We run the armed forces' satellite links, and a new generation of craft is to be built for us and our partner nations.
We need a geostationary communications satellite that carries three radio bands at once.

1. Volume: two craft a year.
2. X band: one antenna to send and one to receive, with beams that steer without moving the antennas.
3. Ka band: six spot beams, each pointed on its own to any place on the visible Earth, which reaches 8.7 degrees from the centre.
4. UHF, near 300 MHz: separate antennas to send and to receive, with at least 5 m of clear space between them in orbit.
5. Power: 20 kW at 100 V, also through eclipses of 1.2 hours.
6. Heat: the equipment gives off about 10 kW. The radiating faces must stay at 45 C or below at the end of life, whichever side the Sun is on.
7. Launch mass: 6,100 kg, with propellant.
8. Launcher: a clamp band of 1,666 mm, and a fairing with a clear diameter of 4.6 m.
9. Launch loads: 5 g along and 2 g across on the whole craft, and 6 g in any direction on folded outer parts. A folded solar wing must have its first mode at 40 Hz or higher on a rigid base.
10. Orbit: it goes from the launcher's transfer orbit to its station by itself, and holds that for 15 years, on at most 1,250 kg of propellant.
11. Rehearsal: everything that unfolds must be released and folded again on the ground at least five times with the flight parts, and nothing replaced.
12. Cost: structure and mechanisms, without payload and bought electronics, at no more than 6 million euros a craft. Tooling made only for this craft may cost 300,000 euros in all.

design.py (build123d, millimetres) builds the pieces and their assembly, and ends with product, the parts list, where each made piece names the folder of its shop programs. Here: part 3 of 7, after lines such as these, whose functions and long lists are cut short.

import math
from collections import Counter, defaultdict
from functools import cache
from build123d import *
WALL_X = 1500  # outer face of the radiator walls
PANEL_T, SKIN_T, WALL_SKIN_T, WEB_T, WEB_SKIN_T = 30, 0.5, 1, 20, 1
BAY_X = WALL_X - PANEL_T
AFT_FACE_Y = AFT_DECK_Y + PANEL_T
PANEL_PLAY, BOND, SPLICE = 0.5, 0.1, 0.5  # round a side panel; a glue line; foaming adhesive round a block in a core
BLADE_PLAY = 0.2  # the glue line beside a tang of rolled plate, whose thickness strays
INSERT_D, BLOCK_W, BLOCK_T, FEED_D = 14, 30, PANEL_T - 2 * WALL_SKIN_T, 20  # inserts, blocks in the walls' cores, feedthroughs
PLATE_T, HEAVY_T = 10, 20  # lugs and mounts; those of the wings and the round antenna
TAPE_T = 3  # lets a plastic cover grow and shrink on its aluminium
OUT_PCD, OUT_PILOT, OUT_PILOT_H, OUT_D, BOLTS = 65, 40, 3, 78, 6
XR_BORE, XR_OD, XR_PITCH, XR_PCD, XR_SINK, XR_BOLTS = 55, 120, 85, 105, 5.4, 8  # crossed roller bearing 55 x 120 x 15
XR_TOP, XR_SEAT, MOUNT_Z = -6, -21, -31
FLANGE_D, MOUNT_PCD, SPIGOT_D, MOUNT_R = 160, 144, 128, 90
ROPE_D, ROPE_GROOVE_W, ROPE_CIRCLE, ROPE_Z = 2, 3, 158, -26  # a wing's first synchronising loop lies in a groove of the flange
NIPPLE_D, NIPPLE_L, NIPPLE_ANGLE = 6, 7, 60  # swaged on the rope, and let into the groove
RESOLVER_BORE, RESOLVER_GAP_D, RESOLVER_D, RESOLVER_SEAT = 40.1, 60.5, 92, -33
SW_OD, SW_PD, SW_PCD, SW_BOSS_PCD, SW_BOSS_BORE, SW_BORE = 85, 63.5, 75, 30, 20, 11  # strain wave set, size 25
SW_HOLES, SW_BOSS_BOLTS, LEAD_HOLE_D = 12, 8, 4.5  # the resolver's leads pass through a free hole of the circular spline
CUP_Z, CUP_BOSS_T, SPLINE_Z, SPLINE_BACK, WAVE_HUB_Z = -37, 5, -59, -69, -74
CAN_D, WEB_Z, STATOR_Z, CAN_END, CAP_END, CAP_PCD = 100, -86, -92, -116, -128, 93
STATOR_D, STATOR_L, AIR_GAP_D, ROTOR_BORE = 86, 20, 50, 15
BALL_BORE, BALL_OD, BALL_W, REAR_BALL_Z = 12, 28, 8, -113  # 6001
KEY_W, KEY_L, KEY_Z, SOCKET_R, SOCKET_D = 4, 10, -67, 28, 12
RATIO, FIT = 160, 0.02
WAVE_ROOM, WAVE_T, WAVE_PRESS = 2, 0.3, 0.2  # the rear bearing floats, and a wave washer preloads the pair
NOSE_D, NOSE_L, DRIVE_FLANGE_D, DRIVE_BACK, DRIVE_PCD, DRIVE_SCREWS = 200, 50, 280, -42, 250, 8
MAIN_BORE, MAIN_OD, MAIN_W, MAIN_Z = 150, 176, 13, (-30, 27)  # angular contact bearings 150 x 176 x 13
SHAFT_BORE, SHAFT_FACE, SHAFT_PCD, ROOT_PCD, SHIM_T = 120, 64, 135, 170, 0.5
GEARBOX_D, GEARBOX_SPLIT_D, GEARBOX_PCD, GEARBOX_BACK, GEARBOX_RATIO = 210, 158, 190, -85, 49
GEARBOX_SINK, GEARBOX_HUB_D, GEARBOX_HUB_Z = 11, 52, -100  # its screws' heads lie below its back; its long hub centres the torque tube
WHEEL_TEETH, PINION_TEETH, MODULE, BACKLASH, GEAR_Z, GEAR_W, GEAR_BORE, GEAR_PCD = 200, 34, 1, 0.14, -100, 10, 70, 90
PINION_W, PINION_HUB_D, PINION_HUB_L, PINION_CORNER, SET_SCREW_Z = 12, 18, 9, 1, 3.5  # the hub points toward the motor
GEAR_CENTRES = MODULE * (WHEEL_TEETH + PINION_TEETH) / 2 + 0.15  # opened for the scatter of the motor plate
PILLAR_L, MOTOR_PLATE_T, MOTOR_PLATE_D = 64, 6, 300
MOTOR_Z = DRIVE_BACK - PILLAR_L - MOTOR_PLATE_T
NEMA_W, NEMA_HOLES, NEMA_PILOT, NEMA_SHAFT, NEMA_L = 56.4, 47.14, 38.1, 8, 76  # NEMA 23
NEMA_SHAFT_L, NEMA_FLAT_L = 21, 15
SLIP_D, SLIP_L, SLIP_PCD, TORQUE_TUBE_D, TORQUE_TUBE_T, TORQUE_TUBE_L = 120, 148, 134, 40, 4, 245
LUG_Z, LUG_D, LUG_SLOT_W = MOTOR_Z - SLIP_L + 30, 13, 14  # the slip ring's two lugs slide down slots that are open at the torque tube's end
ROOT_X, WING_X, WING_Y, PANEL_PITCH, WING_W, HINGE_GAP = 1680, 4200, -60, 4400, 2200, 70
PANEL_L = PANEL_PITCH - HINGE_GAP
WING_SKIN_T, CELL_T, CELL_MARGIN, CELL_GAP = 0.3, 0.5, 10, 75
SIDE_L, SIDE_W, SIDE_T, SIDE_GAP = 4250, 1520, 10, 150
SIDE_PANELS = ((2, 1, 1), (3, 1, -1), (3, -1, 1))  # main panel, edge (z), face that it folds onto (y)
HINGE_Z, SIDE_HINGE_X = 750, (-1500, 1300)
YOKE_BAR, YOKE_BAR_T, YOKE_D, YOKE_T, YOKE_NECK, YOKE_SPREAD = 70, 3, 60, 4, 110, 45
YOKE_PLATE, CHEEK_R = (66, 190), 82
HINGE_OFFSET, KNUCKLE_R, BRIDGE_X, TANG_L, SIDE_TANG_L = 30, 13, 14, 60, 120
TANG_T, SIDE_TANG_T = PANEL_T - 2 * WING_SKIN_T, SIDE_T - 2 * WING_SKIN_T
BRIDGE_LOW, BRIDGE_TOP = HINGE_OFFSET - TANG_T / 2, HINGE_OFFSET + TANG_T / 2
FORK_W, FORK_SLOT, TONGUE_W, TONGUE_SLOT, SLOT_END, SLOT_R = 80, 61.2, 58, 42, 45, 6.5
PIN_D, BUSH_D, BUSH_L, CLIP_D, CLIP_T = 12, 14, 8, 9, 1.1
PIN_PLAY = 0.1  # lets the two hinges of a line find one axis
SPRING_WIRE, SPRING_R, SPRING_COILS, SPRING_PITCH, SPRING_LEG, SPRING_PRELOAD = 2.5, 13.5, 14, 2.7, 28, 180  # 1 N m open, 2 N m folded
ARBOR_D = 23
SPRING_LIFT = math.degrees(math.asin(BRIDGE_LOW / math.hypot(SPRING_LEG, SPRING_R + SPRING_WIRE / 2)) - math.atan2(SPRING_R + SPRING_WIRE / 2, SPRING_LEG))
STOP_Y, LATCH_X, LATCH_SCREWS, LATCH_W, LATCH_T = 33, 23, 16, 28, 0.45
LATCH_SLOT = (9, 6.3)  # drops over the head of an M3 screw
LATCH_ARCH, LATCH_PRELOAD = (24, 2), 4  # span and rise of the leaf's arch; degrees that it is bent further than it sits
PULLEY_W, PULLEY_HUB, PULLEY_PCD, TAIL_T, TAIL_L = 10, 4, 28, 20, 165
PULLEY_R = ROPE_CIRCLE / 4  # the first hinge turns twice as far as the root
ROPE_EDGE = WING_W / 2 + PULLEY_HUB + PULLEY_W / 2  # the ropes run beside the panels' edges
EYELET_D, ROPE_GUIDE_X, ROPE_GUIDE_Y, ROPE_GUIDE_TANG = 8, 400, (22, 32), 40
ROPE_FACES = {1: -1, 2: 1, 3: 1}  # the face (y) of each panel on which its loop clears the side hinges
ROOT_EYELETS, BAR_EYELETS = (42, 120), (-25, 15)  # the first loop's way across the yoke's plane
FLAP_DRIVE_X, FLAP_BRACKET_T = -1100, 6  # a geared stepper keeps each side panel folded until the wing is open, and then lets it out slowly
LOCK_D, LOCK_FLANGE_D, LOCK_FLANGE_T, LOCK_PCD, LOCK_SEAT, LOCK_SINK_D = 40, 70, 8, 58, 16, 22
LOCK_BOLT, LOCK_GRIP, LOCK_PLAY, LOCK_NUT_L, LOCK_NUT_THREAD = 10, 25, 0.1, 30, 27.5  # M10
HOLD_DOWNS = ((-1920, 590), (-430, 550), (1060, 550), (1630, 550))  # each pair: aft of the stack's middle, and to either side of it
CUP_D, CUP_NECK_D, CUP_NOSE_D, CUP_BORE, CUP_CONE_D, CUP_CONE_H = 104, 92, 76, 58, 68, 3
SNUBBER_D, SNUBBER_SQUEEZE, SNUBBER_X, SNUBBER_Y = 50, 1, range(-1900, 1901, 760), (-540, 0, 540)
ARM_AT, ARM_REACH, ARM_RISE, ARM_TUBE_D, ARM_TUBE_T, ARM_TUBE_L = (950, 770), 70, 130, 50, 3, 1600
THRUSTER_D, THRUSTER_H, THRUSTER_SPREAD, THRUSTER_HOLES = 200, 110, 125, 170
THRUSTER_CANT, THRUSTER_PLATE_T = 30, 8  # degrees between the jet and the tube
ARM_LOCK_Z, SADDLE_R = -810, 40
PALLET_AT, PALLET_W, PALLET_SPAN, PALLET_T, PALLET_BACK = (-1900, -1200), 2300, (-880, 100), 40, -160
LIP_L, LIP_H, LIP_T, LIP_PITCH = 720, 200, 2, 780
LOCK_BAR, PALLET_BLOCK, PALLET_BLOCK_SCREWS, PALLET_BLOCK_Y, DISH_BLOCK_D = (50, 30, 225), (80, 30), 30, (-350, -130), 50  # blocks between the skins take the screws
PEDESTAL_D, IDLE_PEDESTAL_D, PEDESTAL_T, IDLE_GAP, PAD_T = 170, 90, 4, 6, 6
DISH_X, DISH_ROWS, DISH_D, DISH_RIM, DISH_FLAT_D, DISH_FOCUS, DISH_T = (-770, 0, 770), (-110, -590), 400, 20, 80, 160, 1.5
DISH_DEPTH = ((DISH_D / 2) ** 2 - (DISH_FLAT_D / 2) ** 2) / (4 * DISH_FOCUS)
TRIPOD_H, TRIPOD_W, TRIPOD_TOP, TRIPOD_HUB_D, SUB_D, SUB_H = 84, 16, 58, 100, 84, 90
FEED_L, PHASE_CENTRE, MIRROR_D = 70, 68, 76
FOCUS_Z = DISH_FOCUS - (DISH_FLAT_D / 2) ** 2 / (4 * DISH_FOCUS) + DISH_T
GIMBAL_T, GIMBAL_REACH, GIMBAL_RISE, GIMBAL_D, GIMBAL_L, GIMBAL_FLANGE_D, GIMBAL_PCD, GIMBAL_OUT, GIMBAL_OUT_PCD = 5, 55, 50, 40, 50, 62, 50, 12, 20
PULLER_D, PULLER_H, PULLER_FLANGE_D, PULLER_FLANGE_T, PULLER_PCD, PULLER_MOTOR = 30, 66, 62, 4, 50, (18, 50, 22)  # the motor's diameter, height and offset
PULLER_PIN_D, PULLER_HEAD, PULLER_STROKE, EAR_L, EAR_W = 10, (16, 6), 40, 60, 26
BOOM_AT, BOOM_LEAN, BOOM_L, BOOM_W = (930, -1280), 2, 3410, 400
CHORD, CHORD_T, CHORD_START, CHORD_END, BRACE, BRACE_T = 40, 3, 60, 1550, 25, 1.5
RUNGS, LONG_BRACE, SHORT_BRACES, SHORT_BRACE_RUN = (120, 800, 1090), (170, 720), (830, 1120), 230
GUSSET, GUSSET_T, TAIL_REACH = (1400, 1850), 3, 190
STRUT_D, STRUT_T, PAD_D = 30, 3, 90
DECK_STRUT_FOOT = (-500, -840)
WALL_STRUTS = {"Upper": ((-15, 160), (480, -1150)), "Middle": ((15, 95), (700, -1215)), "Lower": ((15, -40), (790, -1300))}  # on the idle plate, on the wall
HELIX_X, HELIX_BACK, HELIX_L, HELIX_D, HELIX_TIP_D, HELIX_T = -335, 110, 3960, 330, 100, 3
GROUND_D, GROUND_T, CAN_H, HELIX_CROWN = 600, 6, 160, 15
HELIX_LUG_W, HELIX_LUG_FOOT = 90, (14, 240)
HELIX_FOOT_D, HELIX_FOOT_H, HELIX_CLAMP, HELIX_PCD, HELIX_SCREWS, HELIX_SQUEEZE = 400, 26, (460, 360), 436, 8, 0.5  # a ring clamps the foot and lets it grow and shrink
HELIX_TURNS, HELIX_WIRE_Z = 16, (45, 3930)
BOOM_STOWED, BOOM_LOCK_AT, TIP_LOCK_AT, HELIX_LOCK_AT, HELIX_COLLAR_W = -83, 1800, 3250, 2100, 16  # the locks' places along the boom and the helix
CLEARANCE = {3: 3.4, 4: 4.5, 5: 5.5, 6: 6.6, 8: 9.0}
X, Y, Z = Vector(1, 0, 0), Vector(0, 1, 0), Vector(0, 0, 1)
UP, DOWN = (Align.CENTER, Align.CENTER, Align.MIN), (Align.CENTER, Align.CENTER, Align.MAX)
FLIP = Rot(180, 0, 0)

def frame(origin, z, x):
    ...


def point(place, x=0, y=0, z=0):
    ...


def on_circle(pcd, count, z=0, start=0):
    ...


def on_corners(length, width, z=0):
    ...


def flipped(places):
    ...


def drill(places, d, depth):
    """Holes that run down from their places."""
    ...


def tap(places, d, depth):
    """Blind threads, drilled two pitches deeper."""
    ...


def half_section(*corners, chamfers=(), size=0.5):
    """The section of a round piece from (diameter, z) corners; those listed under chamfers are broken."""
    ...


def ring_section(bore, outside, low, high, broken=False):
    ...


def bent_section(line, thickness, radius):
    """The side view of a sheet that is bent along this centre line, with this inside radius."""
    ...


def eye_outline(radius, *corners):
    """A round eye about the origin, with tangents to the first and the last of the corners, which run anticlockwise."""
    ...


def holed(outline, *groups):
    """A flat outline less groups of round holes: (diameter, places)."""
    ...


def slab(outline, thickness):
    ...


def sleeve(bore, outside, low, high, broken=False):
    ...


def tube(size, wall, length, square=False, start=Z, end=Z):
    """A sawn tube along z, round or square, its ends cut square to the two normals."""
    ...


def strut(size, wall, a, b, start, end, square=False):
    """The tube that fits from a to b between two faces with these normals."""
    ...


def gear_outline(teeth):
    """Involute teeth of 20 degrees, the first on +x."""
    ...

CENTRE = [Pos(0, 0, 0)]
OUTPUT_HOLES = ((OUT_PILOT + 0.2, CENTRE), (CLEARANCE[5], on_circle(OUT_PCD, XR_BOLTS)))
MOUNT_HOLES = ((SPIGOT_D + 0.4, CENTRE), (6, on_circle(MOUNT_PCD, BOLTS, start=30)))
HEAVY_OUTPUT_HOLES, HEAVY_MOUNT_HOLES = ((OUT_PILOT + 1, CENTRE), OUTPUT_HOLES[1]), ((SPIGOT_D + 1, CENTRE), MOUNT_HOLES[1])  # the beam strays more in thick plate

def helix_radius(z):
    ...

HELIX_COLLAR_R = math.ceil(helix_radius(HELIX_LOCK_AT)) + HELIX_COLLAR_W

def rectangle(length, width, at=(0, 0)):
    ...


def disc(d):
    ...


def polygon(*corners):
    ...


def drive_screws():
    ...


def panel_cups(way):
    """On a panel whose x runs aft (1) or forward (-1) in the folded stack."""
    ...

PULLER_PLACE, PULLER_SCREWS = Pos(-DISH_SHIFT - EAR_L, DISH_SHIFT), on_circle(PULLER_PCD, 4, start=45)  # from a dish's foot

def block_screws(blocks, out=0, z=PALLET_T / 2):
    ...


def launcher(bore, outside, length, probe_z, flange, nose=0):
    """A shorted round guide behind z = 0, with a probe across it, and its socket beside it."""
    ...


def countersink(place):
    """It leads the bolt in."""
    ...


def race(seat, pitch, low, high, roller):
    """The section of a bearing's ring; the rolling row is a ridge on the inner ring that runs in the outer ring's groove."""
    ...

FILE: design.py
def make_crossed_roller_inner():
    with BuildPart() as ring:
        revolve(race(XR_BORE, XR_PITCH, XR_SEAT, XR_TOP, 8), Axis.Z)
        drill(on_circle(OUT_PCD, XR_BOLTS, XR_TOP), 5, XR_TOP - XR_SEAT)
    return ring.part


def make_circular_spline():
    with BuildPart() as ring:
        revolve(ring_section(SW_PD + 0.1, SW_OD - FIT, SPLINE_BACK, SPLINE_Z, True), Axis.Z)
        drill(on_circle(SW_PCD, SW_HOLES, SPLINE_Z), CLEARANCE[4], SPLINE_Z - SPLINE_BACK)
    return ring.part


def make_flexspline():
    outside, inside, boss = SW_PD - 0.4, SW_PD - 2.4, CUP_Z - CUP_BOSS_T
    with BuildPart() as cup:
        revolve(half_section((SW_BOSS_BORE, CUP_Z), (40, CUP_Z), (40, CUP_Z - 0.5), (outside, CUP_Z - 0.5), (outside, SPLINE_BACK), (inside, SPLINE_BACK), (inside, CUP_Z - 1.5),
                             (40, CUP_Z - 1.5), (40, boss), (SW_BOSS_BORE, boss), chamfers=(0,)), Axis.Z)
        drill(on_circle(SW_BOSS_PCD, SW_BOSS_BOLTS, CUP_Z), CLEARANCE[4], CUP_BOSS_T)
    return cup.part


def make_wave_generator():
    with BuildPart() as plug:
        revolve(half_section((SW_BORE, SPLINE_Z), (SW_PD - 2.8, SPLINE_Z), (SW_PD - 2.8, SPLINE_BACK), (22, SPLINE_BACK), (22, WAVE_HUB_Z), (SW_BORE, WAVE_HUB_Z), chamfers=(5,), size=0.3), Axis.Z)
        with Locations((SW_BORE / 2, 0, SPLINE_Z)):
            Box(3.6, KEY_W, SPLINE_Z - WAVE_HUB_Z, align=DOWN, mode=Mode.SUBTRACT)
    return plug.part


def make_stepper_stator():
    with BuildPart() as stator:
        revolve(ring_section(AIR_GAP_D + 0.3, STATOR_D - 2 * FIT, STATOR_Z - STATOR_L, STATOR_Z, True), Axis.Z)
        drill(on_circle(66, 8, STATOR_Z), 11, STATOR_L)
    return stator.part


def make_stepper_rotor():
    return sleeve(ROTOR_BORE, AIR_GAP_D - 0.3, STATOR_Z - STATOR_L, STATOR_Z, True)


def make_resolver_stator():
    return sleeve(RESOLVER_GAP_D + 0.5, RESOLVER_D - 2 * FIT, 0, 10, True)


def make_resolver_rotor():
    return sleeve(RESOLVER_BORE, RESOLVER_GAP_D - 0.5, 0, XR_SEAT - RESOLVER_SEAT, True)


def make_rotor_bearing_inner():
    return sleeve(BALL_BORE, 17.1, 0, BALL_W, True)


def make_rotor_bearing_outer():
    return sleeve(17.6, BALL_OD, 0, BALL_W, True)


def make_end_washer():
    return sleeve(4.3, 16, 0, 1)


def make_wave_washer():
    rise = (WAVE_ROOM + WAVE_PRESS - WAVE_T) / 2
    rims = [Edge.make_spline([point(Rot(0, 0, 15 * k), d / 2, 0, rise * (1 + math.cos(math.radians(45 * k)))) for k in range(24)], periodic=True) for d in (BALL_OD - 6, BALL_OD - 0.6)]
    with BuildPart() as washer:
        add(Solid.extrude(Face.make_surface_from_curves(*rims), Z * WAVE_T))
    return washer.part


def make_actuator_socket():
    with BuildPart() as socket:
        revolve(half_section((0, -12), (SOCKET_D - 2 * FIT, -12), (SOCKET_D - 2 * FIT, 0), (18, 0), (18, 3), (14, 3), (14, 14), (0, 14)), Axis.Z)
    return socket.part


# ======== Wing drive

def make_drive_housing():
    inner, outer, shoulder = MAIN_Z[0] + MAIN_W, MAIN_Z[1], MAIN_OD - 8
    with BuildPart() as housing:
        revolve(half_section((MAIN_OD, NOSE_L), (NOSE_D, NOSE_L), (NOSE_D, -PANEL_T), (DRIVE_FLANGE_D, -PANEL_T), (DRIVE_FLANGE_D, DRIVE_BACK), (MAIN_OD, DRIVE_BACK), (MAIN_OD, inner),
                             (shoulder, inner), (shoulder, outer), (MAIN_OD, outer), chamfers=(0, 1, 3, 4, 5), size=1), Axis.Z)
        drill([Pos(0, 0, -PANEL_T) * place for place in drive_screws() + on_circle(DRIVE_PCD, 4, start=45)], 6, -PANEL_T - DRIVE_BACK)
        tap(flipped(on_circle(GEARBOX_PCD, BOLTS, DRIVE_BACK, 30)), 5, 10)
    return housing.part


def make_drive_shaft():
    seat, journal, end = MAIN_Z[1] + MAIN_W, MAIN_BORE - FIT, MAIN_Z[0] + SHIM_T
    with BuildPart() as shaft:
        revolve(half_section((SHAFT_BORE, SHAFT_FACE), (NOSE_D, SHAFT_FACE), (NOSE_D, NOSE_L + 1), (GEARBOX_SPLIT_D, NOSE_L + 1), (GEARBOX_SPLIT_D, seat), (journal, seat), (journal, end),
                             (SHAFT_BORE, end), chamfers=(0, 1, 6, 7), size=1), Axis.Z)
        drill(on_circle(ROOT_PCD, 4, SHAFT_FACE), 8, SHAFT_FACE - NOSE_L - 1)
        tap(flipped(on_circle(SHAFT_PCD, BOLTS, end)), 5, 12)
    return shaft.part


def make_preload_shim():
    """Peeled until the gearbox's output ring preloads the two bearings."""
    return slab(holed(disc(MAIN_BORE - 1), (SHAFT_BORE, CENTRE), (CLEARANCE[5], on_circle(SHAFT_PCD, BOLTS))), SHIM_T)


def make_main_bearing_inner():
    with BuildPart() as ring:
        revolve(race(MAIN_BORE, (MAIN_BORE + MAIN_OD) / 2, 0, MAIN_W, 6), Axis.Z)
    return ring.part


def make_main_bearing_outer():
    with BuildPart() as ring:
        revolve(race(MAIN_OD, (MAIN_BORE + MAIN_OD) / 2, 0, MAIN_W, 6), Axis.Z)
    return ring.part


def make_gearbox_fixed_ring():
    bore, pilot = GEARBOX_SPLIT_D + 0.4, MAIN_OD - 2 * FIT
    with BuildPart() as ring:
        revolve(half_section((bore, DRIVE_BACK + 6), (pilot, DRIVE_BACK + 6), (pilot, DRIVE_BACK), (GEARBOX_D, DRIVE_BACK), (GEARBOX_D, GEARBOX_BACK), (bore, GEARBOX_BACK)), Axis.Z)
        drill(on_circle(GEARBOX_PCD, BOLTS, DRIVE_BACK, 30), CLEARANCE[5], DRIVE_BACK - GEARBOX_BACK)
        drill(flipped(on_circle(GEARBOX_PCD, BOLTS, GEARBOX_BACK, 30)), 10, GEARBOX_SINK)
    return ring.part


def make_gearbox_output_ring():
    with BuildPart() as ring:
        bore, back = TORQUE_TUBE_D + 1.5 * FIT, MAIN_Z[0] - 25
        revolve(half_section((bore, MAIN_Z[0]), (GEARBOX_SPLIT_D, MAIN_Z[0]), (GEARBOX_SPLIT_D, back), (GEARBOX_HUB_D, back), (GEARBOX_HUB_D, GEARBOX_HUB_Z), (bore, GEARBOX_HUB_Z), chamfers=(5,)), Axis.Z)
        drill(on_circle(SHAFT_PCD, BOLTS, MAIN_Z[0]), CLEARANCE[5], 10)
        drill(on_circle(SHAFT_PCD, BOLTS, MAIN_Z[0] - 10), 10, 15)
    return ring.part


def make_gearbox_carrier():
    front, face, pilot = MAIN_Z[0] - 25.2, GEAR_Z + GEAR_W, GEAR_BORE - FIT
    with BuildPart() as carrier:
        revolve(half_section((56, front), (GEARBOX_SPLIT_D, front), (GEARBOX_SPLIT_D, face), (pilot, face), (pilot, face - 6), (56, face - 6)), Axis.Z)
        drill(on_circle(SHAFT_PCD, BOLTS, front), 12, front - face)
        drill(flipped(on_circle(GEAR_PCD, BOLTS, face)), 5, 14)
    return carrier.part


def make_drive_wheel():
    with BuildPart() as wheel:
        extrude(gear_outline(WHEEL_TEETH), GEAR_W, dir=Z)
        drill([Pos(0, 0, GEAR_W)], GEAR_BORE, GEAR_W)
        drill(on_circle(GEAR_PCD, BOLTS, GEAR_W), CLEARANCE[5], GEAR_W)
    return wheel.part


PINION_SCREW = frame((NEMA_SHAFT / 2 - 0.5, 0, PINION_W + SET_SCREW_Z), X, Y)


def make_drive_pinion():
    with BuildPart() as pinion:
        extrude(gear_outline(PINION_TEETH), PINION_W, dir=Z)
        revolve(half_section((0, PINION_W), (PINION_HUB_D + 2 * PINION_CORNER, PINION_W), (PINION_HUB_D, PINION_W + PINION_CORNER), (PINION_HUB_D, PINION_W + PINION_HUB_L),
                             (0, PINION_W + PINION_HUB_L)), Axis.Z)
        drill([Pos(0, 0, PINION_W + PINION_HUB_L)], NEMA_SHAFT, PINION_W + PINION_HUB_L)
        drill([PINION_SCREW * Pos(0, 0, -1) * FLIP], 4, PINION_HUB_D / 2)
    return pinion.part


MOTORS = on_circle(2 * GEAR_CENTRES, 2)


def make_motor_plate():
    screws = [motor * corner for motor in MOTORS for corner in on_corners(NEMA_HOLES, NEMA_HOLES)]
    return slab(holed(disc(MOTOR_PLATE_D), (RESOLVER_BORE + 6, CENTRE), (NEMA_PILOT + 0.2, MOTORS), (4, screws), (5, on_circle(SLIP_PCD, 4, start=45)),
                      (CLEARANCE[6], on_circle(DRIVE_PCD, 4, start=45))), MOTOR_PLATE_T)


def make_drive_pillar():
    with BuildPart() as pillar:
        revolve(half_section((CLEARANCE[6], 0), (16, 0), (16, PILLAR_L), (CLEARANCE[6], PILLAR_L), chamfers=(1, 2)), Axis.Z)
    return pillar.part


LUG_SLOT_L = LUG_Z - MAIN_Z[0] + TORQUE_TUBE_L + LUG_SLOT_W / 2


def make_torque_tube():
    with BuildPart() as sleeve_shaft:
        add(tube(TORQUE_TUBE_D, TORQUE_TUBE_T, TORQUE_TUBE_L))
        with BuildSketch(Plane.YZ):
            SlotOverall(2 * LUG_SLOT_L, LUG_SLOT_W, rotation=90)
        extrude(amount=TORQUE_TUBE_D, both=True, mode=Mode.SUBTRACT)
    return sleeve_shaft.part


def make_wing_stepper_case():
    with BuildPart() as case:
        Box(NEMA_W, NEMA_W, 5, align=DOWN)
        Cylinder(27, NEMA_L, align=DOWN)
        Cylinder(NEMA_PILOT / 2, 1.6, align=UP)
        drill(on_corners(NEMA_HOLES, NEMA_HOLES), CLEARANCE[4], 5)
        drill([Pos(0, 0, 1.6)], NEMA_SHAFT + 0.1, 41.6)
    return case.part


def make_wing_stepper_shaft():
    with BuildPart() as shaft:
        revolve(half_section((0, -39.9), (NEMA_SHAFT - FIT, -39.9), (NEMA_SHAFT - FIT, NEMA_SHAFT_L), (0, NEMA_SHAFT_L), chamfers=(2,)), Axis.Z)
        with Locations((NEMA_SHAFT - 0.5, 0, NEMA_SHAFT_L)):
            Box(NEMA_SHAFT, NEMA_SHAFT, NEMA_FLAT_L, align=DOWN, mode=Mode.SUBTRACT)
    return shaft.part


def make_slip_ring_stator():
    with BuildPart() as stator:
        revolve(half_section((58, 0), (150, 0), (150, -6), (SLIP_D, -6), (SLIP_D, -SLIP_L - 4), (RESOLVER_D, -SLIP_L - 4), (RESOLVER_D, -SLIP_L), (62, -SLIP_L), (62, 10 - SLIP_L),
                             (80.2, 10 - SLIP_L), (80.2, -10), (58, -10)), Axis.Z)
        drill(on_circle(SLIP_PCD, 4, start=45), CLEARANCE[5], 6)
    return stator.part


LUG_R = TORQUE_TUBE_D / 2 - TORQUE_TUBE_T


def make_slip_ring_rotor():
    """One lug carries the wing's power into the tube, and the other its motor leads."""
    with BuildPart() as rotor:
        revolve(ring_section(RESOLVER_BORE, 80, 10.1 - SLIP_L, -10.1), Axis.Z)
        with Locations(*[Rot(0, 0, turn) * frame((LUG_R, 0, LUG_Z - MOTOR_Z), X, Y) for turn in (0, 180)]):
            Cylinder(LUG_D / 2, 2 * TORQUE_TUBE_T, align=UP)
    return rotor.part


# ======== Yoke, hinges and panels

ROOT_REACH = ROOT_X - WALL_X - SHAFT_FACE - PLATE_T  # from the root hinge back to its foot
YOKE_BAR_X = WING_X - HINGE_GAP / 2 - TANG_L - YOKE_BAR / 2
YOKE_ARM = ((ROOT_X + YOKE_NECK + PLATE_T, 0, YOKE_SPREAD), (YOKE_BAR_X - YOKE_BAR / 2, 0, HINGE_Z))
ROOT_ROPE_Z, YOKE_BAR_L = ROPE_Z - HEAVY_T / 2, WING_W - 2 * TAIL_T


def make_root_foot():
    return slab(holed(disc(NOSE_D), (50, [Pos(0, 20)]), (CLEARANCE[8], on_circle(ROOT_PCD, 4))), PLATE_T)


def make_root_cheek():
    return slab(holed(eye_outline(CHEEK_R, (ROOT_REACH, -45), (ROOT_REACH, 45)), *HEAVY_MOUNT_HOLES), HEAVY_T)


def make_yoke_lug():
    return slab(holed(eye_outline(45, (YOKE_NECK, WING_Y - 32), (YOKE_NECK, WING_Y + 32)), *HEAVY_OUTPUT_HOLES), HEAVY_T)


def make_yoke_plate():
    """With an ear that leads the first rope out of its groove."""
    with BuildSketch() as outline:
        Rectangle(*YOKE_PLATE)
        with Locations((ROOT_EYELETS[1] / 2, ROOT_ROPE_Z)):
            SlotCenterToCenter(ROOT_EYELETS[1], 30)
    return slab(holed(outline.sketch, (20, [Pos(0, -YOKE_SPREAD), Pos(0, YOKE_SPREAD)]), (EYELET_D, [Pos(y, ROOT_ROPE_Z) for y in ROOT_EYELETS])), PLATE_T)


def make_yoke_arm():
    return strut(YOKE_D, YOKE_T, *YOKE_ARM, X, X)


def make_yoke_bar():
    return tube(YOKE_BAR, YOKE_BAR_T, YOKE_BAR_L, square=True)


def make_bar_guide():
    """On the yoke bar's end; it leads the first rope into its pulley's plane."""
    return slab(holed(rectangle(YOKE_BAR, 80, (0, 28)), (EYELET_D, [Pos(y, 0) for y in BAR_EYELETS])), PLATE_T)


def hinge_half(outline, width, slot, bore):
    """Two lugs on a bridge, with the tang that is bonded between a panel's skins, toward +x."""
    with BuildPart() as half:
        extrude(outline, width / 2, both=True)
        with BuildSketch(Plane.XZ.offset(-BRIDGE_LOW)):
            RectangleRounded(2 * SLOT_END, slot, SLOT_R)
        extrude(amount=2 * BRIDGE_LOW, mode=Mode.SUBTRACT)
        with BuildSketch(Plane.XZ):
            with Locations((BRIDGE_X - SLOT_END, 0)):
                RectangleRounded(2 * SLOT_END, slot, SLOT_R)
        extrude(amount=-BRIDGE_TOP, mode=Mode.SUBTRACT)
        Cylinder(bore / 2, width, mode=Mode.SUBTRACT)
    return half.part


def hinge_outline(corners, rounded):
    with BuildSketch() as outline:
        add(eye_outline(KNUCKLE_R, *corners))
        for k in rounded:
            fillet(outline.vertices().sort_by_distance((*corners[k], 0))[0], 8.5)
    return outline.sketch


def tang_outline():
    end = HINGE_GAP / 2 + TANG_L
    return hinge_outline([(28, BRIDGE_LOW), (end, BRIDGE_LOW), (end, BRIDGE_TOP), (BRIDGE_X, BRIDGE_TOP)], (0,))


def bridge_top(x, z=0):
    return frame((x, BRIDGE_TOP, z), Y, X)


def make_hinge_fork():
    with BuildPart() as fork:
        add(hinge_half(tang_outline(), FORK_W, FORK_SLOT, PIN_D))
        tap([frame((BRIDGE_X, STOP_Y, 0), -X, Y)], 6, 14)
        tap([bridge_top(LATCH_X, side * LATCH_SCREWS / 2) for side in (-1, 1)], 4, 8)
    return fork.part


def make_yoke_fork():
    """Welded to the yoke; the two are then drilled and reamed in line."""
    return make_hinge_fork()


def make_hinge_tongue():
    with BuildPart() as tongue:
        add(hinge_half(tang_outline(), TONGUE_W, TONGUE_SLOT, BUSH_D))
        tap([bridge_top(LATCH_X)], 3, 8)
    return tongue.part


def make_side_tongue():
    end, half, back = SIDE_GAP - HINGE_GAP / 2 + SIDE_TANG_L, SIDE_TANG_T / 2, HINGE_GAP / 2 - 3
    outline = hinge_outline([(50, -half), (end, -half), (end, half), (back, half), (back, BRIDGE_TOP), (BRIDGE_X, BRIDGE_TOP)], (0, 3))
    with BuildPart() as tongue:
        add(hinge_half(outline, TONGUE_W, TONGUE_SLOT, BUSH_D))
        tap([bridge_top(LATCH_X)], 3, 8)
    return tongue.part


CLIP_Z = -FORK_W / 2 - 0.2


def make_hinge_pin():
    head, shank, groove = FORK_W / 2, PIN_D - PIN_PLAY, CLIP_Z - CLIP_T - 0.05
    with BuildPart() as pin:
        revolve(half_section((0, head + 3), (16, head + 3), (16, head), (shank, head), (shank, CLIP_Z), (CLIP_D, CLIP_Z), (CLIP_D, groove), (shank, groove), (shank, groove - 3),
                             (2.9, groove - 3), (0, groove - 0.5), chamfers=(1, 8)), Axis.Z)
    return pin.part


def make_pin_clip():
    with BuildPart() as clip:
        Cylinder(9.25, CLIP_T, align=UP)
        Cylinder(CLIP_D / 2, CLIP_T, align=UP, mode=Mode.SUBTRACT)
        with Locations((9.4, 0, 0)):
            Box(18.8, 7.6, CLIP_T, align=UP, mode=Mode.SUBTRACT)
    return clip.part


def make_hinge_bush():
    with BuildPart() as bush:
        revolve(half_section((PIN_D, 1), (20, 1), (20, 0), (BUSH_D + 2 * FIT, 0), (BUSH_D + 2 * FIT, -BUSH_L), (PIN_D, -BUSH_L)), Axis.Z)
    return bush.part


SPRING_L = SPRING_PITCH * (SPRING_COILS - SPRING_LIFT / 180)


def spring_leg(side):
    """Where the leg toward +x (side 1) or -x leaves the coil; z runs along it."""
    return Rot(0, 0, side * SPRING_LIFT) * frame((0, SPRING_R, -side * SPRING_L / 2), X * side, Y)


def make_hinge_spring():
    with BuildPart() as spring:
        revolve(ring_section(2 * SPRING_R - SPRING_WIRE - 0.1, 2 * SPRING_R + SPRING_WIRE + 0.1, -(SPRING_L + SPRING_PITCH) / 2, (SPRING_L + SPRING_PITCH) / 2), Axis.Z)
        with Locations(spring_leg(1), spring_leg(-1)):
            Cylinder(SPRING_WIRE / 2, SPRING_LEG, align=UP)
    return spring.part


def make_spring_arbor():
    """Keeps the coil centred on the pin."""
    return sleeve(PIN_D + 0.5, ARBOR_D, 0.5 - TONGUE_SLOT / 2, TONGUE_SLOT / 2 - 0.5, True)


def make_latch_leaf():
    half, (span, rise) = LATCH_T / 2, LATCH_ARCH
    with BuildPart() as leaf:
        extrude(bent_section([(-LATCH_X - 5.5, half), (-span / 2, half), (0, half + rise), (span / 2, half), (LATCH_X + 8, half)], LATCH_T, 2), LATCH_W / 2, both=True)
        drill([Pos(-LATCH_X, side * LATCH_SCREWS / 2, LATCH_T) for side in (-1, 1)], CLEARANCE[4], LATCH_T)
        with BuildSketch():
            with Locations((LATCH_X, 0)):
                SlotOverall(*LATCH_SLOT, rotation=90)
        extrude(amount=LATCH_T, mode=Mode.SUBTRACT)
    return leaf.part


def make_pulley_tail():
    """Its tang is bonded between the skins, in the panel's corner."""
    outline = eye_outline(20, (HINGE_GAP / 2 - 2, BRIDGE_LOW), (TAIL_L, BRIDGE_LOW), (TAIL_L, BRIDGE_TOP), (20, BRIDGE_TOP))
    return slab(holed(outline, (12, CENTRE), (4, on_circle(PULLEY_PCD, 2))), TAIL_T)


PULLEY_NIPPLE = frame((0, PULLEY_R + 2, PULLEY_W / 2), Y, X)


def make_sync_pulley():
    rim, groove, spigot = 2 * PULLEY_R + 4, 2 * PULLEY_R - 2, 12 - 2 * FIT
    with BuildPart() as pulley:
        revolve(half_section((0, -PULLEY_HUB - 4), (spigot, -PULLEY_HUB - 4), (spigot, -PULLEY_HUB), (40, -PULLEY_HUB), (40, 0), (rim, 0), (rim, PULLEY_W / 2 - 1.5), (groove, PULLEY_W / 2 - 1.5),
                             (groove, PULLEY_W / 2 + 1.5), (rim, PULLEY_W / 2 + 1.5), (rim, PULLEY_W), (0, PULLEY_W), chamfers=(1, 5, 10)), Axis.Z)
        drill(on_circle(PULLEY_PCD, 2, PULLEY_W), CLEARANCE[4], PULLEY_W + PULLEY_HUB)
        drill([PULLEY_NIPPLE], NIPPLE_D, NIPPLE_L + 1)
    return pulley.part


def make_rope_nipple():
    with BuildPart() as nipple:
        Cylinder(NIPPLE_D / 2 - 0.05, NIPPLE_L + 1, align=DOWN)
        with Locations(frame((0, 0, -1.5), X, Y)):
            Cylinder(ROPE_D / 2 + 0.1, NIPPLE_D, mode=Mode.SUBTRACT)
    return nipple.part


def make_rope_eyelet():
    with BuildPart() as eyelet:
        revolve(half_section((6, 0), (EYELET_D - 0.1, 0), (EYELET_D - 0.1, PLATE_T), (6, PLATE_T), (3.5, PLATE_T / 2)), Axis.Z)
    return eyelet.part


def make_rope_tensioner():
    return sleeve(ROPE_D + 0.2, 8, -25, 25, True)


def make_rope_guide():
    """x runs through the panel's thickness, and y out of its edge."""
    half, top, far = TANG_T / 2, ROPE_EDGE - WING_W / 2 + 8, ROPE_GUIDE_Y[1] + 8
    outline = polygon((-half, -ROPE_GUIDE_TANG), (half, -ROPE_GUIDE_TANG), (half, 1), (far, 1), (far, top), (-half, top))
    return slab(holed(outline, (EYELET_D, [Pos(y, ROPE_EDGE - WING_W / 2) for y in ROPE_GUIDE_Y])), PLATE_T)


def make_flap_bracket():
    """About the side hinge's axis; its tang lies toward +x, in the main panel."""
    end = HINGE_GAP / 2 + SIDE_TANG_L
    outline = eye_outline(GIMBAL_FLANGE_D / 2, (HINGE_GAP / 2 - 1, BRIDGE_LOW), (end, BRIDGE_LOW), (end, BRIDGE_TOP), (BRIDGE_X, BRIDGE_TOP))
    return slab(holed(outline, (32, CENTRE), (3, on_circle(GIMBAL_PCD, 3, start=180))), FLAP_BRACKET_T)


def make_flap_lever():
    """Its tang lies in the side panel."""
    end, half = SIDE_GAP - HINGE_GAP / 2 + SIDE_TANG_L, SIDE_TANG_T / 2
    return slab(holed(eye_outline(16, (80, -half), (end, -half), (end, half), (80, half)), (10.2, CENTRE), (CLEARANCE[3], on_circle(GIMBAL_OUT_PCD, 3))), PLATE_T)


def fold_side(number):
    """The face (y) on which the hinge line before this panel lies."""
    return -1 if number % 2 else 1


FOLDED_SIDE_Y = WING_W / 2 + HINGE_GAP - SIDE_GAP - SIDE_W / 2  # the middle of a folded side panel, on its main panel
SNUBBERS = [Pos(x, y) for x in SNUBBER_X for y in SNUBBER_Y]


def stack_way(number):
    """Every second panel lies reversed in the folded stack."""
    return -fold_side(number)


def side_bushes(way):
    return [Pos(way * along, FOLDED_SIDE_Y - across) for along, across in HOLD_DOWNS]


def make_wing_skin():
    return slab(holed(rectangle(PANEL_L, WING_W), (CUP_NECK_D + 0.6, panel_cups(1))), WING_SKIN_T)


FLAP_BRACKET_X, FLAP_LEVER_X = FLAP_DRIVE_X + 4 + FLAP_BRACKET_T / 2, FLAP_DRIVE_X + GIMBAL_OUT + PLATE_T / 2


def wing_core(number):
    """The core of a main panel, cut out for its cups and notched for the tangs of its fittings."""
    with BuildPart() as core:
        with BuildSketch():
            add(holed(rectangle(PANEL_L, WING_W), (CUP_D + 2 * SPLICE, panel_cups(stack_way(number)))))
            with Locations(*[(end * PANEL_L / 2, fold_side(number) * WING_W / 2) for end in (-1, 1)[:1 + (number < 3)]]):
                Rectangle(2 * (TAIL_L - HINGE_GAP / 2 + SPLICE), 2 * (TAIL_T + SPLICE), mode=Mode.SUBTRACT)
            if number in ROPE_FACES:
                with Locations(*[(end * (PANEL_PITCH / 2 - ROPE_GUIDE_X), -fold_side(number) * WING_W / 2) for end in (-1, 1)]):
                    Rectangle(PLATE_T + 2 * BLADE_PLAY, 2 * (ROPE_GUIDE_TANG + BOND), mode=Mode.SUBTRACT)
            for end, width in [(-1, TONGUE_W)] + [(1, FORK_W)] * (number < 4):
                with Locations(*[(end * PANEL_L / 2, side * HINGE_Z) for side in (-1, 1)]):
                    Rectangle(2 * (TANG_L + BOND), width + 2 * BOND, mode=Mode.SUBTRACT)
            for edge in [edge for panel, edge, _ in SIDE_PANELS if panel == number]:
                with Locations((edge * FLAP_BRACKET_X, edge * WING_W / 2)):
                    Rectangle(FLAP_BRACKET_T + 2 * BLADE_PLAY, 2 * (SIDE_TANG_L + BOND), mode=Mode.SUBTRACT)
                with Locations(*[(edge * x, edge * WING_W / 2) for x in SIDE_HINGE_X]):
                    Rectangle(FORK_W + 2 * BOND, 2 * (TANG_L + BOND), mode=Mode.SUBTRACT)
        extrude(amount=TANG_T)
    return core.part


def make_first_wing_core():
    return wing_core(1)


def make_second_wing_core():
    return wing_core(2)


def make_third_wing_core():
    return wing_core(3)


def make_fourth_wing_core():
    return wing_core(4)


def make_side_wing_skin():
    return slab(holed(rectangle(SIDE_L, SIDE_W), (CUP_NOSE_D + 5, side_bushes(1))), WING_SKIN_T)


def side_wing_core(way):
    with BuildPart() as core:
        with BuildSketch():
            add(holed(rectangle(SIDE_L, SIDE_W), (CUP_D + 2 * SPLICE, side_bushes(way))))
            with Locations((FLAP_LEVER_X, -SIDE_W / 2)):
                Rectangle(PLATE_T + 2 * BLADE_PLAY, 2 * (SIDE_TANG_L + BOND), mode=Mode.SUBTRACT)
            with Locations(*[(x, -SIDE_W / 2) for x in SIDE_HINGE_X]):
                Rectangle(TONGUE_W + 2 * BOND, 2 * (SIDE_TANG_L + BOND), mode=Mode.SUBTRACT)
        extrude(amount=SIDE_TANG_T)
    return core.part


def make_side_wing_core():
    return side_wing_core(1)


def make_reversed_side_core():
    return side_wing_core(-1)


def field_pitch(length, count):
    return (length - 2 * CELL_MARGIN + CELL_GAP) / count


def cell_field(length, width, count, middle, cups, snubbers=()):
    """One of a panel's fields, whose middle lies that far from the panel's; it is laid round the cups and the snubbers."""
    span = field_pitch(length, count) - CELL_GAP
    groups = [(d, [Pos(-middle, 0) * hole for hole in holes if abs(hole.position.X - middle) < span / 2]) for d, holes in ((CUP_D, cups), (SNUBBER_D + 14, snubbers))]
    return slab(holed(rectangle(span, width - 2 * CELL_MARGIN), *[group for group in groups if group[1]]), CELL_T)


# The fields of a panel, from -x to +x, by its way in the stack; landing fields are those of the two panels whose cells face a folded side panel
MAIN_FIELDS = ("Fore cell field", "Main cell field")
LANDING_FIELDS = {1: ("Inner landing field", "Outer landing field"), -1: ("Reversed inner field", "Reversed outer field")}
SIDE_FIELDS = {1: ("Left cell field", "Side cell field", "Right cell field"), -1: ("Reversed left field", "Reversed middle field", "Reversed right field")}


def field_row(names, length, turn=0):
    return {name: [Rot(0, 0, turn) * Pos((k - (len(names) - 1) / 2) * field_pitch(length, len(names)), 0)] for k, name in enumerate(names)}


def main_field(k, way=1, snubbers=()):
    return cell_field(PANEL_L, WING_W, 2, k * field_pitch(PANEL_L, 2) / 2, panel_cups(way), snubbers)


def make_fore_cell_field():
    return main_field(-1)


def make_main_cell_field():
    return main_field(1)


def landing_field(k, way):
    return main_field(k, way, [Pos(0, FOLDED_SIDE_Y) * snubber for snubber in SNUBBERS])


def make_inner_landing_field():
    return landing_field(-1, 1)


def make_outer_landing_field():
    return landing_field(1, 1)


def make_reversed_inner_field():
    return landing_field(-1, -1)


def make_reversed_outer_field():
    return landing_field(1, -1)


def side_field(k, way):
    return cell_field(SIDE_L, SIDE_W, 3, k * field_pitch(SIDE_L, 3), side_bushes(way), SNUBBERS)


def make_side_cell_field():
    return side_field(0, 1)


def make_left_cell_field():
    return side_field(-1, 1)


def make_right_cell_field():
    return side_field(1, 1)


def make_reversed_middle_field():
    return side_field(0, -1)


def make_reversed_left_field():
    return side_field(-1, -1)


def make_reversed_right_field():
    return side_field(1, -1)

# ======== Thruster arms

def elbow(thickness, reach, rise, radius, foot_radius, foot_holes, upright_holes, ear=0):
    """An angle from one drive's output (z = 0) to the mounting face of the next, whose axis points along -x."""
    half, knee = thickness / 2, 2.5 * thickness
    drop = rise - knee - thickness
    with BuildSketch() as eye:
        add(eye_outline(radius, (drop, -foot_radius), (drop, foot_radius)))
        if ear:
            with Locations((0, -ear / 2)):
                SlotCenterToCenter(ear, EAR_W, rotation=90)
    with BuildPart() as bracket:
        extrude(bent_section([(foot_radius + 1, half), (half - reach, half), (half - reach, rise + radius + 1)], thickness, 1.5 * thickness), foot_radius, both=True)
        with Locations((0, 0, 0)):
            Box(2 * foot_radius + 4, 2 * foot_radius, thickness, align=(Align.MIN, Align.CENTER, Align.MIN), mode=Mode.SUBTRACT)
        Cylinder(foot_radius, thickness, align=UP)
        with Locations((-reach, 0, knee + thickness)):
            Box(thickness, 2 * foot_radius, rise + radius, align=(Align.MIN, Align.CENTER, Align.MIN), mode=Mode.SUBTRACT)
        extrude(upright(reach, rise) * holed(eye.sketch, *upright_holes), thickness, dir=X)
        for d, places in foot_holes:
            drill(flipped(places), d, thickness)
    return bracket.part


def upright(reach, rise):
    return frame((-reach, 0, rise), -X, -Z)


def make_mount_ring():
    return slab(holed(disc(2 * MOUNT_R), *MOUNT_HOLES), PLATE_T)


def make_arm_elbow():
    return elbow(PLATE_T, ARM_REACH, ARM_RISE, MOUNT_R, 44, OUTPUT_HOLES, MOUNT_HOLES)


def make_arm_socket():
    spigot = ARM_TUBE_D - 2 * ARM_TUBE_T - 2 * BOND
    with BuildPart() as socket:
        revolve(half_section((OUT_PILOT, 0), (OUT_D, 0), (OUT_D, PLATE_T), (spigot, PLATE_T), (spigot, 70), (34, 70), (34, 4), (OUT_PILOT, 4), chamfers=(0, 2, 4)), Axis.Z)
        drill(on_circle(OUT_PCD, XR_BOLTS, PLATE_T), CLEARANCE[5], PLATE_T)
    return socket.part


def make_arm_tube():
    return tube(ARM_TUBE_D, ARM_TUBE_T, ARM_TUBE_L, end=Z.rotate(Axis.Y, THRUSTER_CANT))


def saddle_outline(bore, radius):
    """A ring with a flat toward +x, for a lock's nut."""
    return holed(eye_outline(radius, (radius, -LOCK_D / 2 - 4), (radius, LOCK_D / 2 + 4)), (bore, CENTRE))


def make_arm_saddle():
    return slab(saddle_outline(ARM_TUBE_D + 0.4, SADDLE_R), HEAVY_T)


THRUSTERS = [Pos(0, side * THRUSTER_SPREAD) for side in (-1, 1)]


def make_thruster_plate():
    with BuildSketch() as outline:
        RectangleRounded(THRUSTER_D + 10, 2 * THRUSTER_SPREAD + THRUSTER_D + 10, 20)
    screws = [thruster * corner for thruster in THRUSTERS for corner in on_corners(THRUSTER_HOLES, THRUSTER_HOLES)]
    return slab(holed(outline.sketch, (5, screws), (50, THRUSTERS), (10, CENTRE)), THRUSTER_PLATE_T)


def make_hall_thruster():
    with BuildPart() as thruster:
        Box(THRUSTER_D - 10, THRUSTER_D - 10, 6, align=UP)
        drill(on_corners(THRUSTER_HOLES, THRUSTER_HOLES, 6), CLEARANCE[5], 6)
        Cylinder(THRUSTER_D / 2, THRUSTER_H, align=UP)
        revolve(ring_section(110, 150, THRUSTER_H - 40, THRUSTER_H), Axis.Z, mode=Mode.SUBTRACT)
        with Locations((THRUSTER_D / 2 - 12, 0, THRUSTER_H)):
            Cylinder(11, 35, align=UP)
    return thruster.part


# ======== Dish pallet

PEDESTAL_HOLE = 215  # the cable's way out
PEDESTAL_L = BAY_X - PAD_T - PALLET_W / 2 - 2 * PLATE_T


def pallet_lug(*holes):
    edge = PALLET_BACK + PALLET_T
    screws = [Pos(y + side * PALLET_BLOCK_SCREWS / 2, edge - PALLET_T / 2) for y in PALLET_BLOCK_Y for side in (-1, 1)]
    return slab(holed(eye_outline(50, (-400, edge), (-400, PALLET_BACK), (PALLET_SPAN[1], PALLET_BACK), (PALLET_SPAN[1], edge)), (CLEARANCE[6], screws), *holes), PLATE_T)


def make_pallet_drive_lug():
    return pallet_lug(*OUTPUT_HOLES)


def make_pallet_idle_lug():
    return pallet_lug((BUSH_D, CENTRE))


def make_pallet_lip():
    half = LIP_T / 2
    with BuildPart() as lip:
        extrude(bent_section([(80, -half), (-half - 4, -half), (-half - 4, LIP_H), (20, LIP_H)], LIP_T, 3), LIP_L / 2, both=True)
    return lip.part


def make_launch_lock():
    """The pallet's half: its end is the nut for the bolt on the body."""
    top = Pos(0, 0, LOCK_BAR[2])
    with BuildPart() as lock:
        Box(*LOCK_BAR, align=UP)
        drill(block_screws(CENTRE, LOCK_BAR[1] / 2), CLEARANCE[6], LOCK_BAR[1])
        tap([top], LOCK_BOLT, LOCK_NUT_L)
        countersink(top)
    return lock.part


def make_drive_pedestal():
    with BuildPart() as pedestal:
        add(tube(PEDESTAL_D, PEDESTAL_T, PEDESTAL_L + MOUNT_Z))
        drill([frame((PEDESTAL_D / 2, 0, PEDESTAL_HOLE), X, Y)], 16, 2 * PEDESTAL_T)
    return pedestal.part


def make_pedestal_foot():
    return slab(holed(disc(PEDESTAL_D + 70), (PEDESTAL_D - 40, CENTRE)), PAD_T)


def make_idle_pedestal():
    return tube(IDLE_PEDESTAL_D, PEDESTAL_T, PEDESTAL_L - IDLE_GAP)


def make_idle_foot():
    return slab(holed(disc(IDLE_PEDESTAL_D + 70), (IDLE_PEDESTAL_D - 40, CENTRE)), PAD_T)


def make_idle_cap():
    return slab(holed(disc(IDLE_PEDESTAL_D + 16), (10, CENTRE)), PLATE_T)


def make_pivot_screw():
    with BuildPart() as screw:
        revolve(half_section((0, 9), (18, 9), (18, 0), (PIN_D - 0.03, 0), (PIN_D - 0.03, -20), (10, -20), (10, -36), (0, -36)), Axis.Z)
        with BuildSketch(Plane.XY.offset(9)):
            RegularPolygon(3, 6, major_radius=False)
        extrude(amount=-5, mode=Mode.SUBTRACT)
    return screw.part


def gimbal_elbow(ear=0, *more):
    foot = ((10.2, CENTRE), (CLEARANCE[3], on_circle(GIMBAL_OUT_PCD, 3)))
    return elbow(GIMBAL_T, GIMBAL_REACH, GIMBAL_RISE, GIMBAL_FLANGE_D / 2, 22, foot, ((GIMBAL_D + 0.3, CENTRE), (3, on_circle(GIMBAL_PCD, 3)), *more), ear)


def make_gimbal_elbow():
    return gimbal_elbow()


def make_dish_elbow():
    return gimbal_elbow(EAR_L, (PULLER_PIN_D + 0.5, [Pos(0, -EAR_L)]))


PULLER_SOCKET = frame((-PULLER_MOTOR[0] / 2 - PULLER_MOTOR[2], 0, 14), -X, Y)


def make_pin_puller_case():
    (motor_d, motor_h, offset), (head_d, head_h) = PULLER_MOTOR, PULLER_HEAD
    with BuildPart() as case:
        Cylinder(PULLER_FLANGE_D / 2, PULLER_FLANGE_T, align=UP)
        Cylinder(PULLER_D / 2, PULLER_H, align=UP)
        with Locations((1 - offset, 0, 0)):
            Box(motor_d + 2, motor_d, motor_h, align=UP)
        drill(flipped(PULLER_SCREWS), CLEARANCE[4], PULLER_FLANGE_T)
        drill([Pos(0, 0, PULLER_FLANGE_T) * FLIP], head_d + 0.1, PULLER_STROKE + head_h + 0.1)
        drill([Pos(0, 0, PULLER_H)], PULLER_PIN_D + 0.1, PULLER_H - PULLER_FLANGE_T)
    return case.part


def make_pin_puller_pin():
    """Drawn back; its head meets the case at both ends of its stroke."""
    (head_d, head_h), low = PULLER_HEAD, PULLER_FLANGE_T + 0.05
    with BuildPart() as pin:
        revolve(half_section((0, low), (head_d, low), (head_d, low + head_h), (PULLER_PIN_D, low + head_h), (PULLER_PIN_D, PULLER_H), (0, PULLER_H), chamfers=(4,), size=1.5), Axis.Z)
    return pin.part


def make_gimbal_case():
    with BuildPart() as case:
        revolve(half_section((0, -20), (20.1, -20), (20.1, 4), (GIMBAL_FLANGE_D, 4), (GIMBAL_FLANGE_D, 0), (GIMBAL_D, 0), (GIMBAL_D, -GIMBAL_L), (0, -GIMBAL_L)), Axis.Z)
        drill(on_circle(GIMBAL_PCD, 3, 4), CLEARANCE[3], 4)
    return case.part


def make_gimbal_output():
    with BuildPart() as output:
        back = 4.1 - GIMBAL_OUT
        revolve(half_section((0, 2), (10, 2), (10, 0), (30, 0), (30, back), (20, back), (20, back - 24), (0, back - 24)), Axis.Z)
        drill(on_circle(GIMBAL_OUT_PCD, 3), 3, 7.5)
    return output.part


def dish_face(r):
    return (r * r - (DISH_FLAT_D / 2) ** 2) / (4 * DISH_FOCUS)


def make_dish():
    """A paraboloid between a flat hub and a flat rim; z = 0 is the back of the hub."""
    radii = [DISH_FLAT_D / 2 + k * (DISH_D - DISH_FLAT_D) / 8 for k in range(5)]
    rim = DISH_D / 2 + DISH_RIM
    with BuildPart() as dish:
        with BuildSketch(Plane.XZ):
            with BuildLine():
                Spline(*[(r, dish_face(r)) for r in radii])
                Polyline((radii[-1], DISH_DEPTH), (rim, DISH_DEPTH), (rim, DISH_DEPTH + DISH_T), (radii[-1] - 0.5, DISH_DEPTH + DISH_T))
                Spline((radii[-1] - 0.5, DISH_DEPTH + DISH_T), *[(r, dish_face(r) + DISH_T * math.hypot(1, r / (2 * DISH_FOCUS))) for r in radii[-2:0:-1]], (radii[0], DISH_T))
                Polyline((radii[0], DISH_T), (GIMBAL_D / 2 + 0.15, DISH_T), (GIMBAL_D / 2 + 0.15, 0), (radii[0], 0))
            make_face()
        revolve(axis=Axis.Z)
        drill(on_circle(GIMBAL_PCD, 3, DISH_T), CLEARANCE[3], DISH_T)
    return dish.part


def make_feed_horn():
    with BuildPart() as horn:
        revolve(half_section((12, -8), (GIMBAL_D, -8), (GIMBAL_D, 0), (GIMBAL_FLANGE_D, 0), (GIMBAL_FLANGE_D, 2.5), (36, 2.5), (36, FEED_L), (32, FEED_L), (12, 30), chamfers=(1,)), Axis.Z)
        drill(on_circle(GIMBAL_PCD, 3, 2.5), CLEARANCE[3], 2.5)
    return horn.part


def make_feed_launcher():
    return launcher(12, 16, 20, 5, (36, 0))


def make_tripod():
    """Three legs that stand on the dish's rim (z = 0) and carry the subreflector."""
    half, top = DISH_T / 2, TRIPOD_H - DISH_T / 2
    line = [(0, top), (TRIPOD_TOP, top), (DISH_D / 2, half), (DISH_D / 2 + DISH_RIM, half)]
    with BuildPart() as tripod:
        with Locations((0, 0, TRIPOD_H)):
            Cylinder(TRIPOD_HUB_D / 2, DISH_T, align=DOWN)
        for k in range(3):
            extrude(Rot(0, 0, 120 * k) * bent_section(line, DISH_T, 2), TRIPOD_W / 2, both=True)
        drill([Pos(0, 0, TRIPOD_H)], MIRROR_D + 0.2, DISH_T)
    return tripod.part


def mirror_face(r):
    """The hyperboloid, from the top of the tripod."""
    rim, middle, c = DISH_DEPTH + DISH_T, (FOCUS_Z + PHASE_CENTRE) / 2, (FOCUS_Z - PHASE_CENTRE) / 2
    edge = (MIRROR_D / 2, FOCUS_Z - (FOCUS_Z - rim) * MIRROR_D / DISH_D)
    a = (math.dist(edge, (0, PHASE_CENTRE)) - math.dist(edge, (0, FOCUS_Z))) / 2
    return middle + a * math.sqrt(1 + r * r / (c * c - a * a)) - rim - TRIPOD_H


SUB_CAN = [(MIRROR_D, 0), (SUB_D, 0), (SUB_D, SUB_H - 1), (SUB_D - 2, SUB_H), (SUB_D - 4, SUB_H), (SUB_D - 4, 4), (0, 4)]


def make_subreflector():
    face = [(r, mirror_face(r)) for r in (MIRROR_D * k / 12 for k in range(7))]
    with BuildPart() as mirror:
        with BuildSketch(Plane.XZ):
            with BuildLine():
                Spline(*face, tangents=((1, 0), (0.1, mirror_face(MIRROR_D / 2) - mirror_face(MIRROR_D / 2 - 0.1))))
                Polyline(face[-1], *[(d / 2, z) for d, z in SUB_CAN], face[0])
            make_face()
        revolve(axis=Axis.Z)
    return mirror.part


# ======== Helix antenna and its boom

BOOM_ROOT = Pos(0, *BOOM_AT)
BOOM_DRIVE_X = -CHORD / 2 - PLATE_T  # the root actuator's output face
BOOM_IDLE_X = BOOM_W + CHORD / 2 + PLATE_T + IDLE_GAP
TIE_Z = TAIL_REACH - 40
DECK_STRUT = ((DECK_STRUT_FOOT[0], AFT_FACE_Y + PAD_T, DECK_STRUT_FOOT[1]), (BOOM_DRIVE_X + MOUNT_Z - PLATE_T, BOOM_AT[0], BOOM_AT[1] + TIE_Z))


def wall_strut_ends(name):
    (y, z), foot = WALL_STRUTS[name]
    return (BOOM_IDLE_X + PLATE_T, BOOM_AT[0] + y, BOOM_AT[1] + z), (BAY_X - PAD_T, *foot)


def brace_ends(start, run):
    return (CHORD / 2, 0, -start), (BOOM_W - CHORD / 2, 0, -start - run)


def make_deck_strut():
    return strut(STRUT_D, STRUT_T, *DECK_STRUT, Y, X)


def make_upper_strut():
    return strut(STRUT_D, STRUT_T, *wall_strut_ends("Upper"), X, X)


def make_middle_strut():
    return strut(STRUT_D, STRUT_T, *wall_strut_ends("Middle"), X, X)


def make_lower_strut():
    return strut(STRUT_D, STRUT_T, *wall_strut_ends("Lower"), X, X)


def make_strut_pad():
    return slab(holed(disc(PAD_D), (8, CENTRE)), PAD_T)


def make_boom_tie():
    return tube(CHORD, STRUT_T, BOOM_IDLE_X - BOOM_DRIVE_X - MOUNT_Z)


def make_boom_mount():
    return slab(holed(eye_outline(MOUNT_R, (TAIL_REACH, -40), (TAIL_REACH, 40)), *MOUNT_HOLES), PLATE_T)


def make_boom_idle_plate():
    return slab(holed(eye_outline(70, (TAIL_REACH, -45), (TAIL_REACH, 45)), (10, CENTRE)), PLATE_T)


def boom_lug(*holes):
    return slab(holed(eye_outline(55, (TAIL_REACH, -28), (TAIL_REACH, 28)), *holes), PLATE_T)


def make_boom_drive_lug():
    return boom_lug(*OUTPUT_HOLES)


def make_boom_idle_lug():
    return boom_lug((BUSH_D, CENTRE))


def make_long_chord():
    return tube(CHORD, CHORD_T, BOOM_L - CHORD_START - MOUNT_R - 10, square=True)


def make_short_chord():
    return tube(CHORD, CHORD_T, CHORD_END - CHORD_START, square=True)


def make_boom_rung():
    return tube(BRACE, BRACE_T, BOOM_W - CHORD, square=True)


def make_long_brace():
    return strut(BRACE, BRACE_T, *brace_ends(LONG_BRACE[0], LONG_BRACE[1] - LONG_BRACE[0]), X, X, square=True)


def make_short_brace():
    return strut(BRACE, BRACE_T, *brace_ends(0, SHORT_BRACE_RUN), X, X, square=True)


def make_boom_gusset():
    near, far = CHORD / 2, BOOM_W - CHORD / 2
    return slab(polygon((near, -GUSSET[0]), (near, -GUSSET[1]), (far, -CHORD_END), (far, -GUSSET[0])), GUSSET_T)


def make_helix_lug():
    """A narrow neck on a long foot, so that the feed cable passes beside it through the tip joint's whole turn."""
    (height, length), half = HELIX_LUG_FOOT, HELIX_LUG_W / 2
    with BuildSketch() as outline:
        add(eye_outline(half, (HELIX_BACK, -half), (HELIX_BACK, half)))
        with Locations((HELIX_BACK - height / 2, 0)):
            Rectangle(height, length)
        fillet(outline.vertices().filter_by(lambda v: v.X > half and abs(v.Y) < length / 4), height)
    return slab(holed(outline.sketch, *OUTPUT_HOLES), PLATE_T)


def make_ground_plane():
    return slab(holed(disc(GROUND_D), (HELIX_D - 100, CENTRE), (5, on_circle(HELIX_PCD, HELIX_SCREWS, start=180 / HELIX_SCREWS))), GROUND_T)


def make_helix_can():
    r = GROUND_D / 2 - 6
    with BuildPart() as can:
        revolve(bent_section([(10, 1), (r, 1), (r, CAN_H)], 2, 36), Axis.Z)
    return can.part


HELIX_SEAT = TAPE_T - HELIX_SQUEEZE


def make_helix_gasket():
    return sleeve(HELIX_D, HELIX_FOOT_D - 20, 0, TAPE_T)


def make_helix_clamp():
    return slab(holed(disc(HELIX_CLAMP[0]), (HELIX_CLAMP[1], CENTRE), (CLEARANCE[5], on_circle(HELIX_PCD, HELIX_SCREWS, start=180 / HELIX_SCREWS))), GROUND_T)


def make_helix_spacer():
    with BuildPart() as spacer:
        revolve(half_section((CLEARANCE[5], 0), (14, 0), (14, HELIX_SEAT + HELIX_FOOT_H), (CLEARANCE[5], HELIX_SEAT + HELIX_FOOT_H), chamfers=(1, 2)), Axis.Z)
    return spacer.part


def wire_angle(z):
    return 360 * HELIX_TURNS * (z - HELIX_WIRE_Z[0]) / (HELIX_WIRE_Z[1] - HELIX_WIRE_Z[0])


def make_helix_collar():
    """Of plastic, so that it leaves the field alone, and notched where the conductor passes."""
    bore = round(helix_radius(HELIX_LOCK_AT - HELIX_SEAT - HEAVY_T / 2) + 0.05, 1)
    with BuildSketch() as outline:
        add(saddle_outline(2 * bore, HELIX_COLLAR_R))
        SlotArc(Edge.make_three_point_arc(*[point(Rot(0, 0, wire_angle(HELIX_LOCK_AT) + 90 + 20 * k), bore) for k in (-1, 0, 1)]), 12, mode=Mode.SUBTRACT)
    return slab(outline.sketch, HEAVY_T)


def helix_section(inset):
    """The outside of the helix's former, or its inside at that inset."""
    foot, shoulder = HELIX_FOOT_D / 2 - inset, HELIX_FOOT_H - inset
    with BuildSketch() as section:
        Polygon((0, HELIX_CROWN + inset), (FEED_D, HELIX_CROWN + inset), (HELIX_D / 2, inset), (foot, inset), (foot, shoulder), (helix_radius(shoulder) - inset, shoulder),
                (HELIX_TIP_D / 2 - inset, HELIX_L - inset), (0, HELIX_L - inset), align=None)
        fillet(section.vertices().filter_by(lambda v: v.X > 1 and v.Y > HELIX_L / 2), 12 - inset)
        fillet(section.vertices().filter_by(lambda v: v.X > foot - 1), 12 - inset)
        fillet(section.vertices().sort_by_distance((helix_radius(shoulder) - inset, shoulder, 0))[0], 12 + inset)
    return Plane.XZ * section.sketch


def make_helix_cone():
    with BuildPart() as cone:
        revolve(helix_section(0), Axis.Z)
        revolve(helix_section(HELIX_T), Axis.Z, mode=Mode.SUBTRACT)
        drill(flipped([Pos(0, 0, HELIX_CROWN)]), FEED_D, HELIX_T)  # vent
    return cone.part
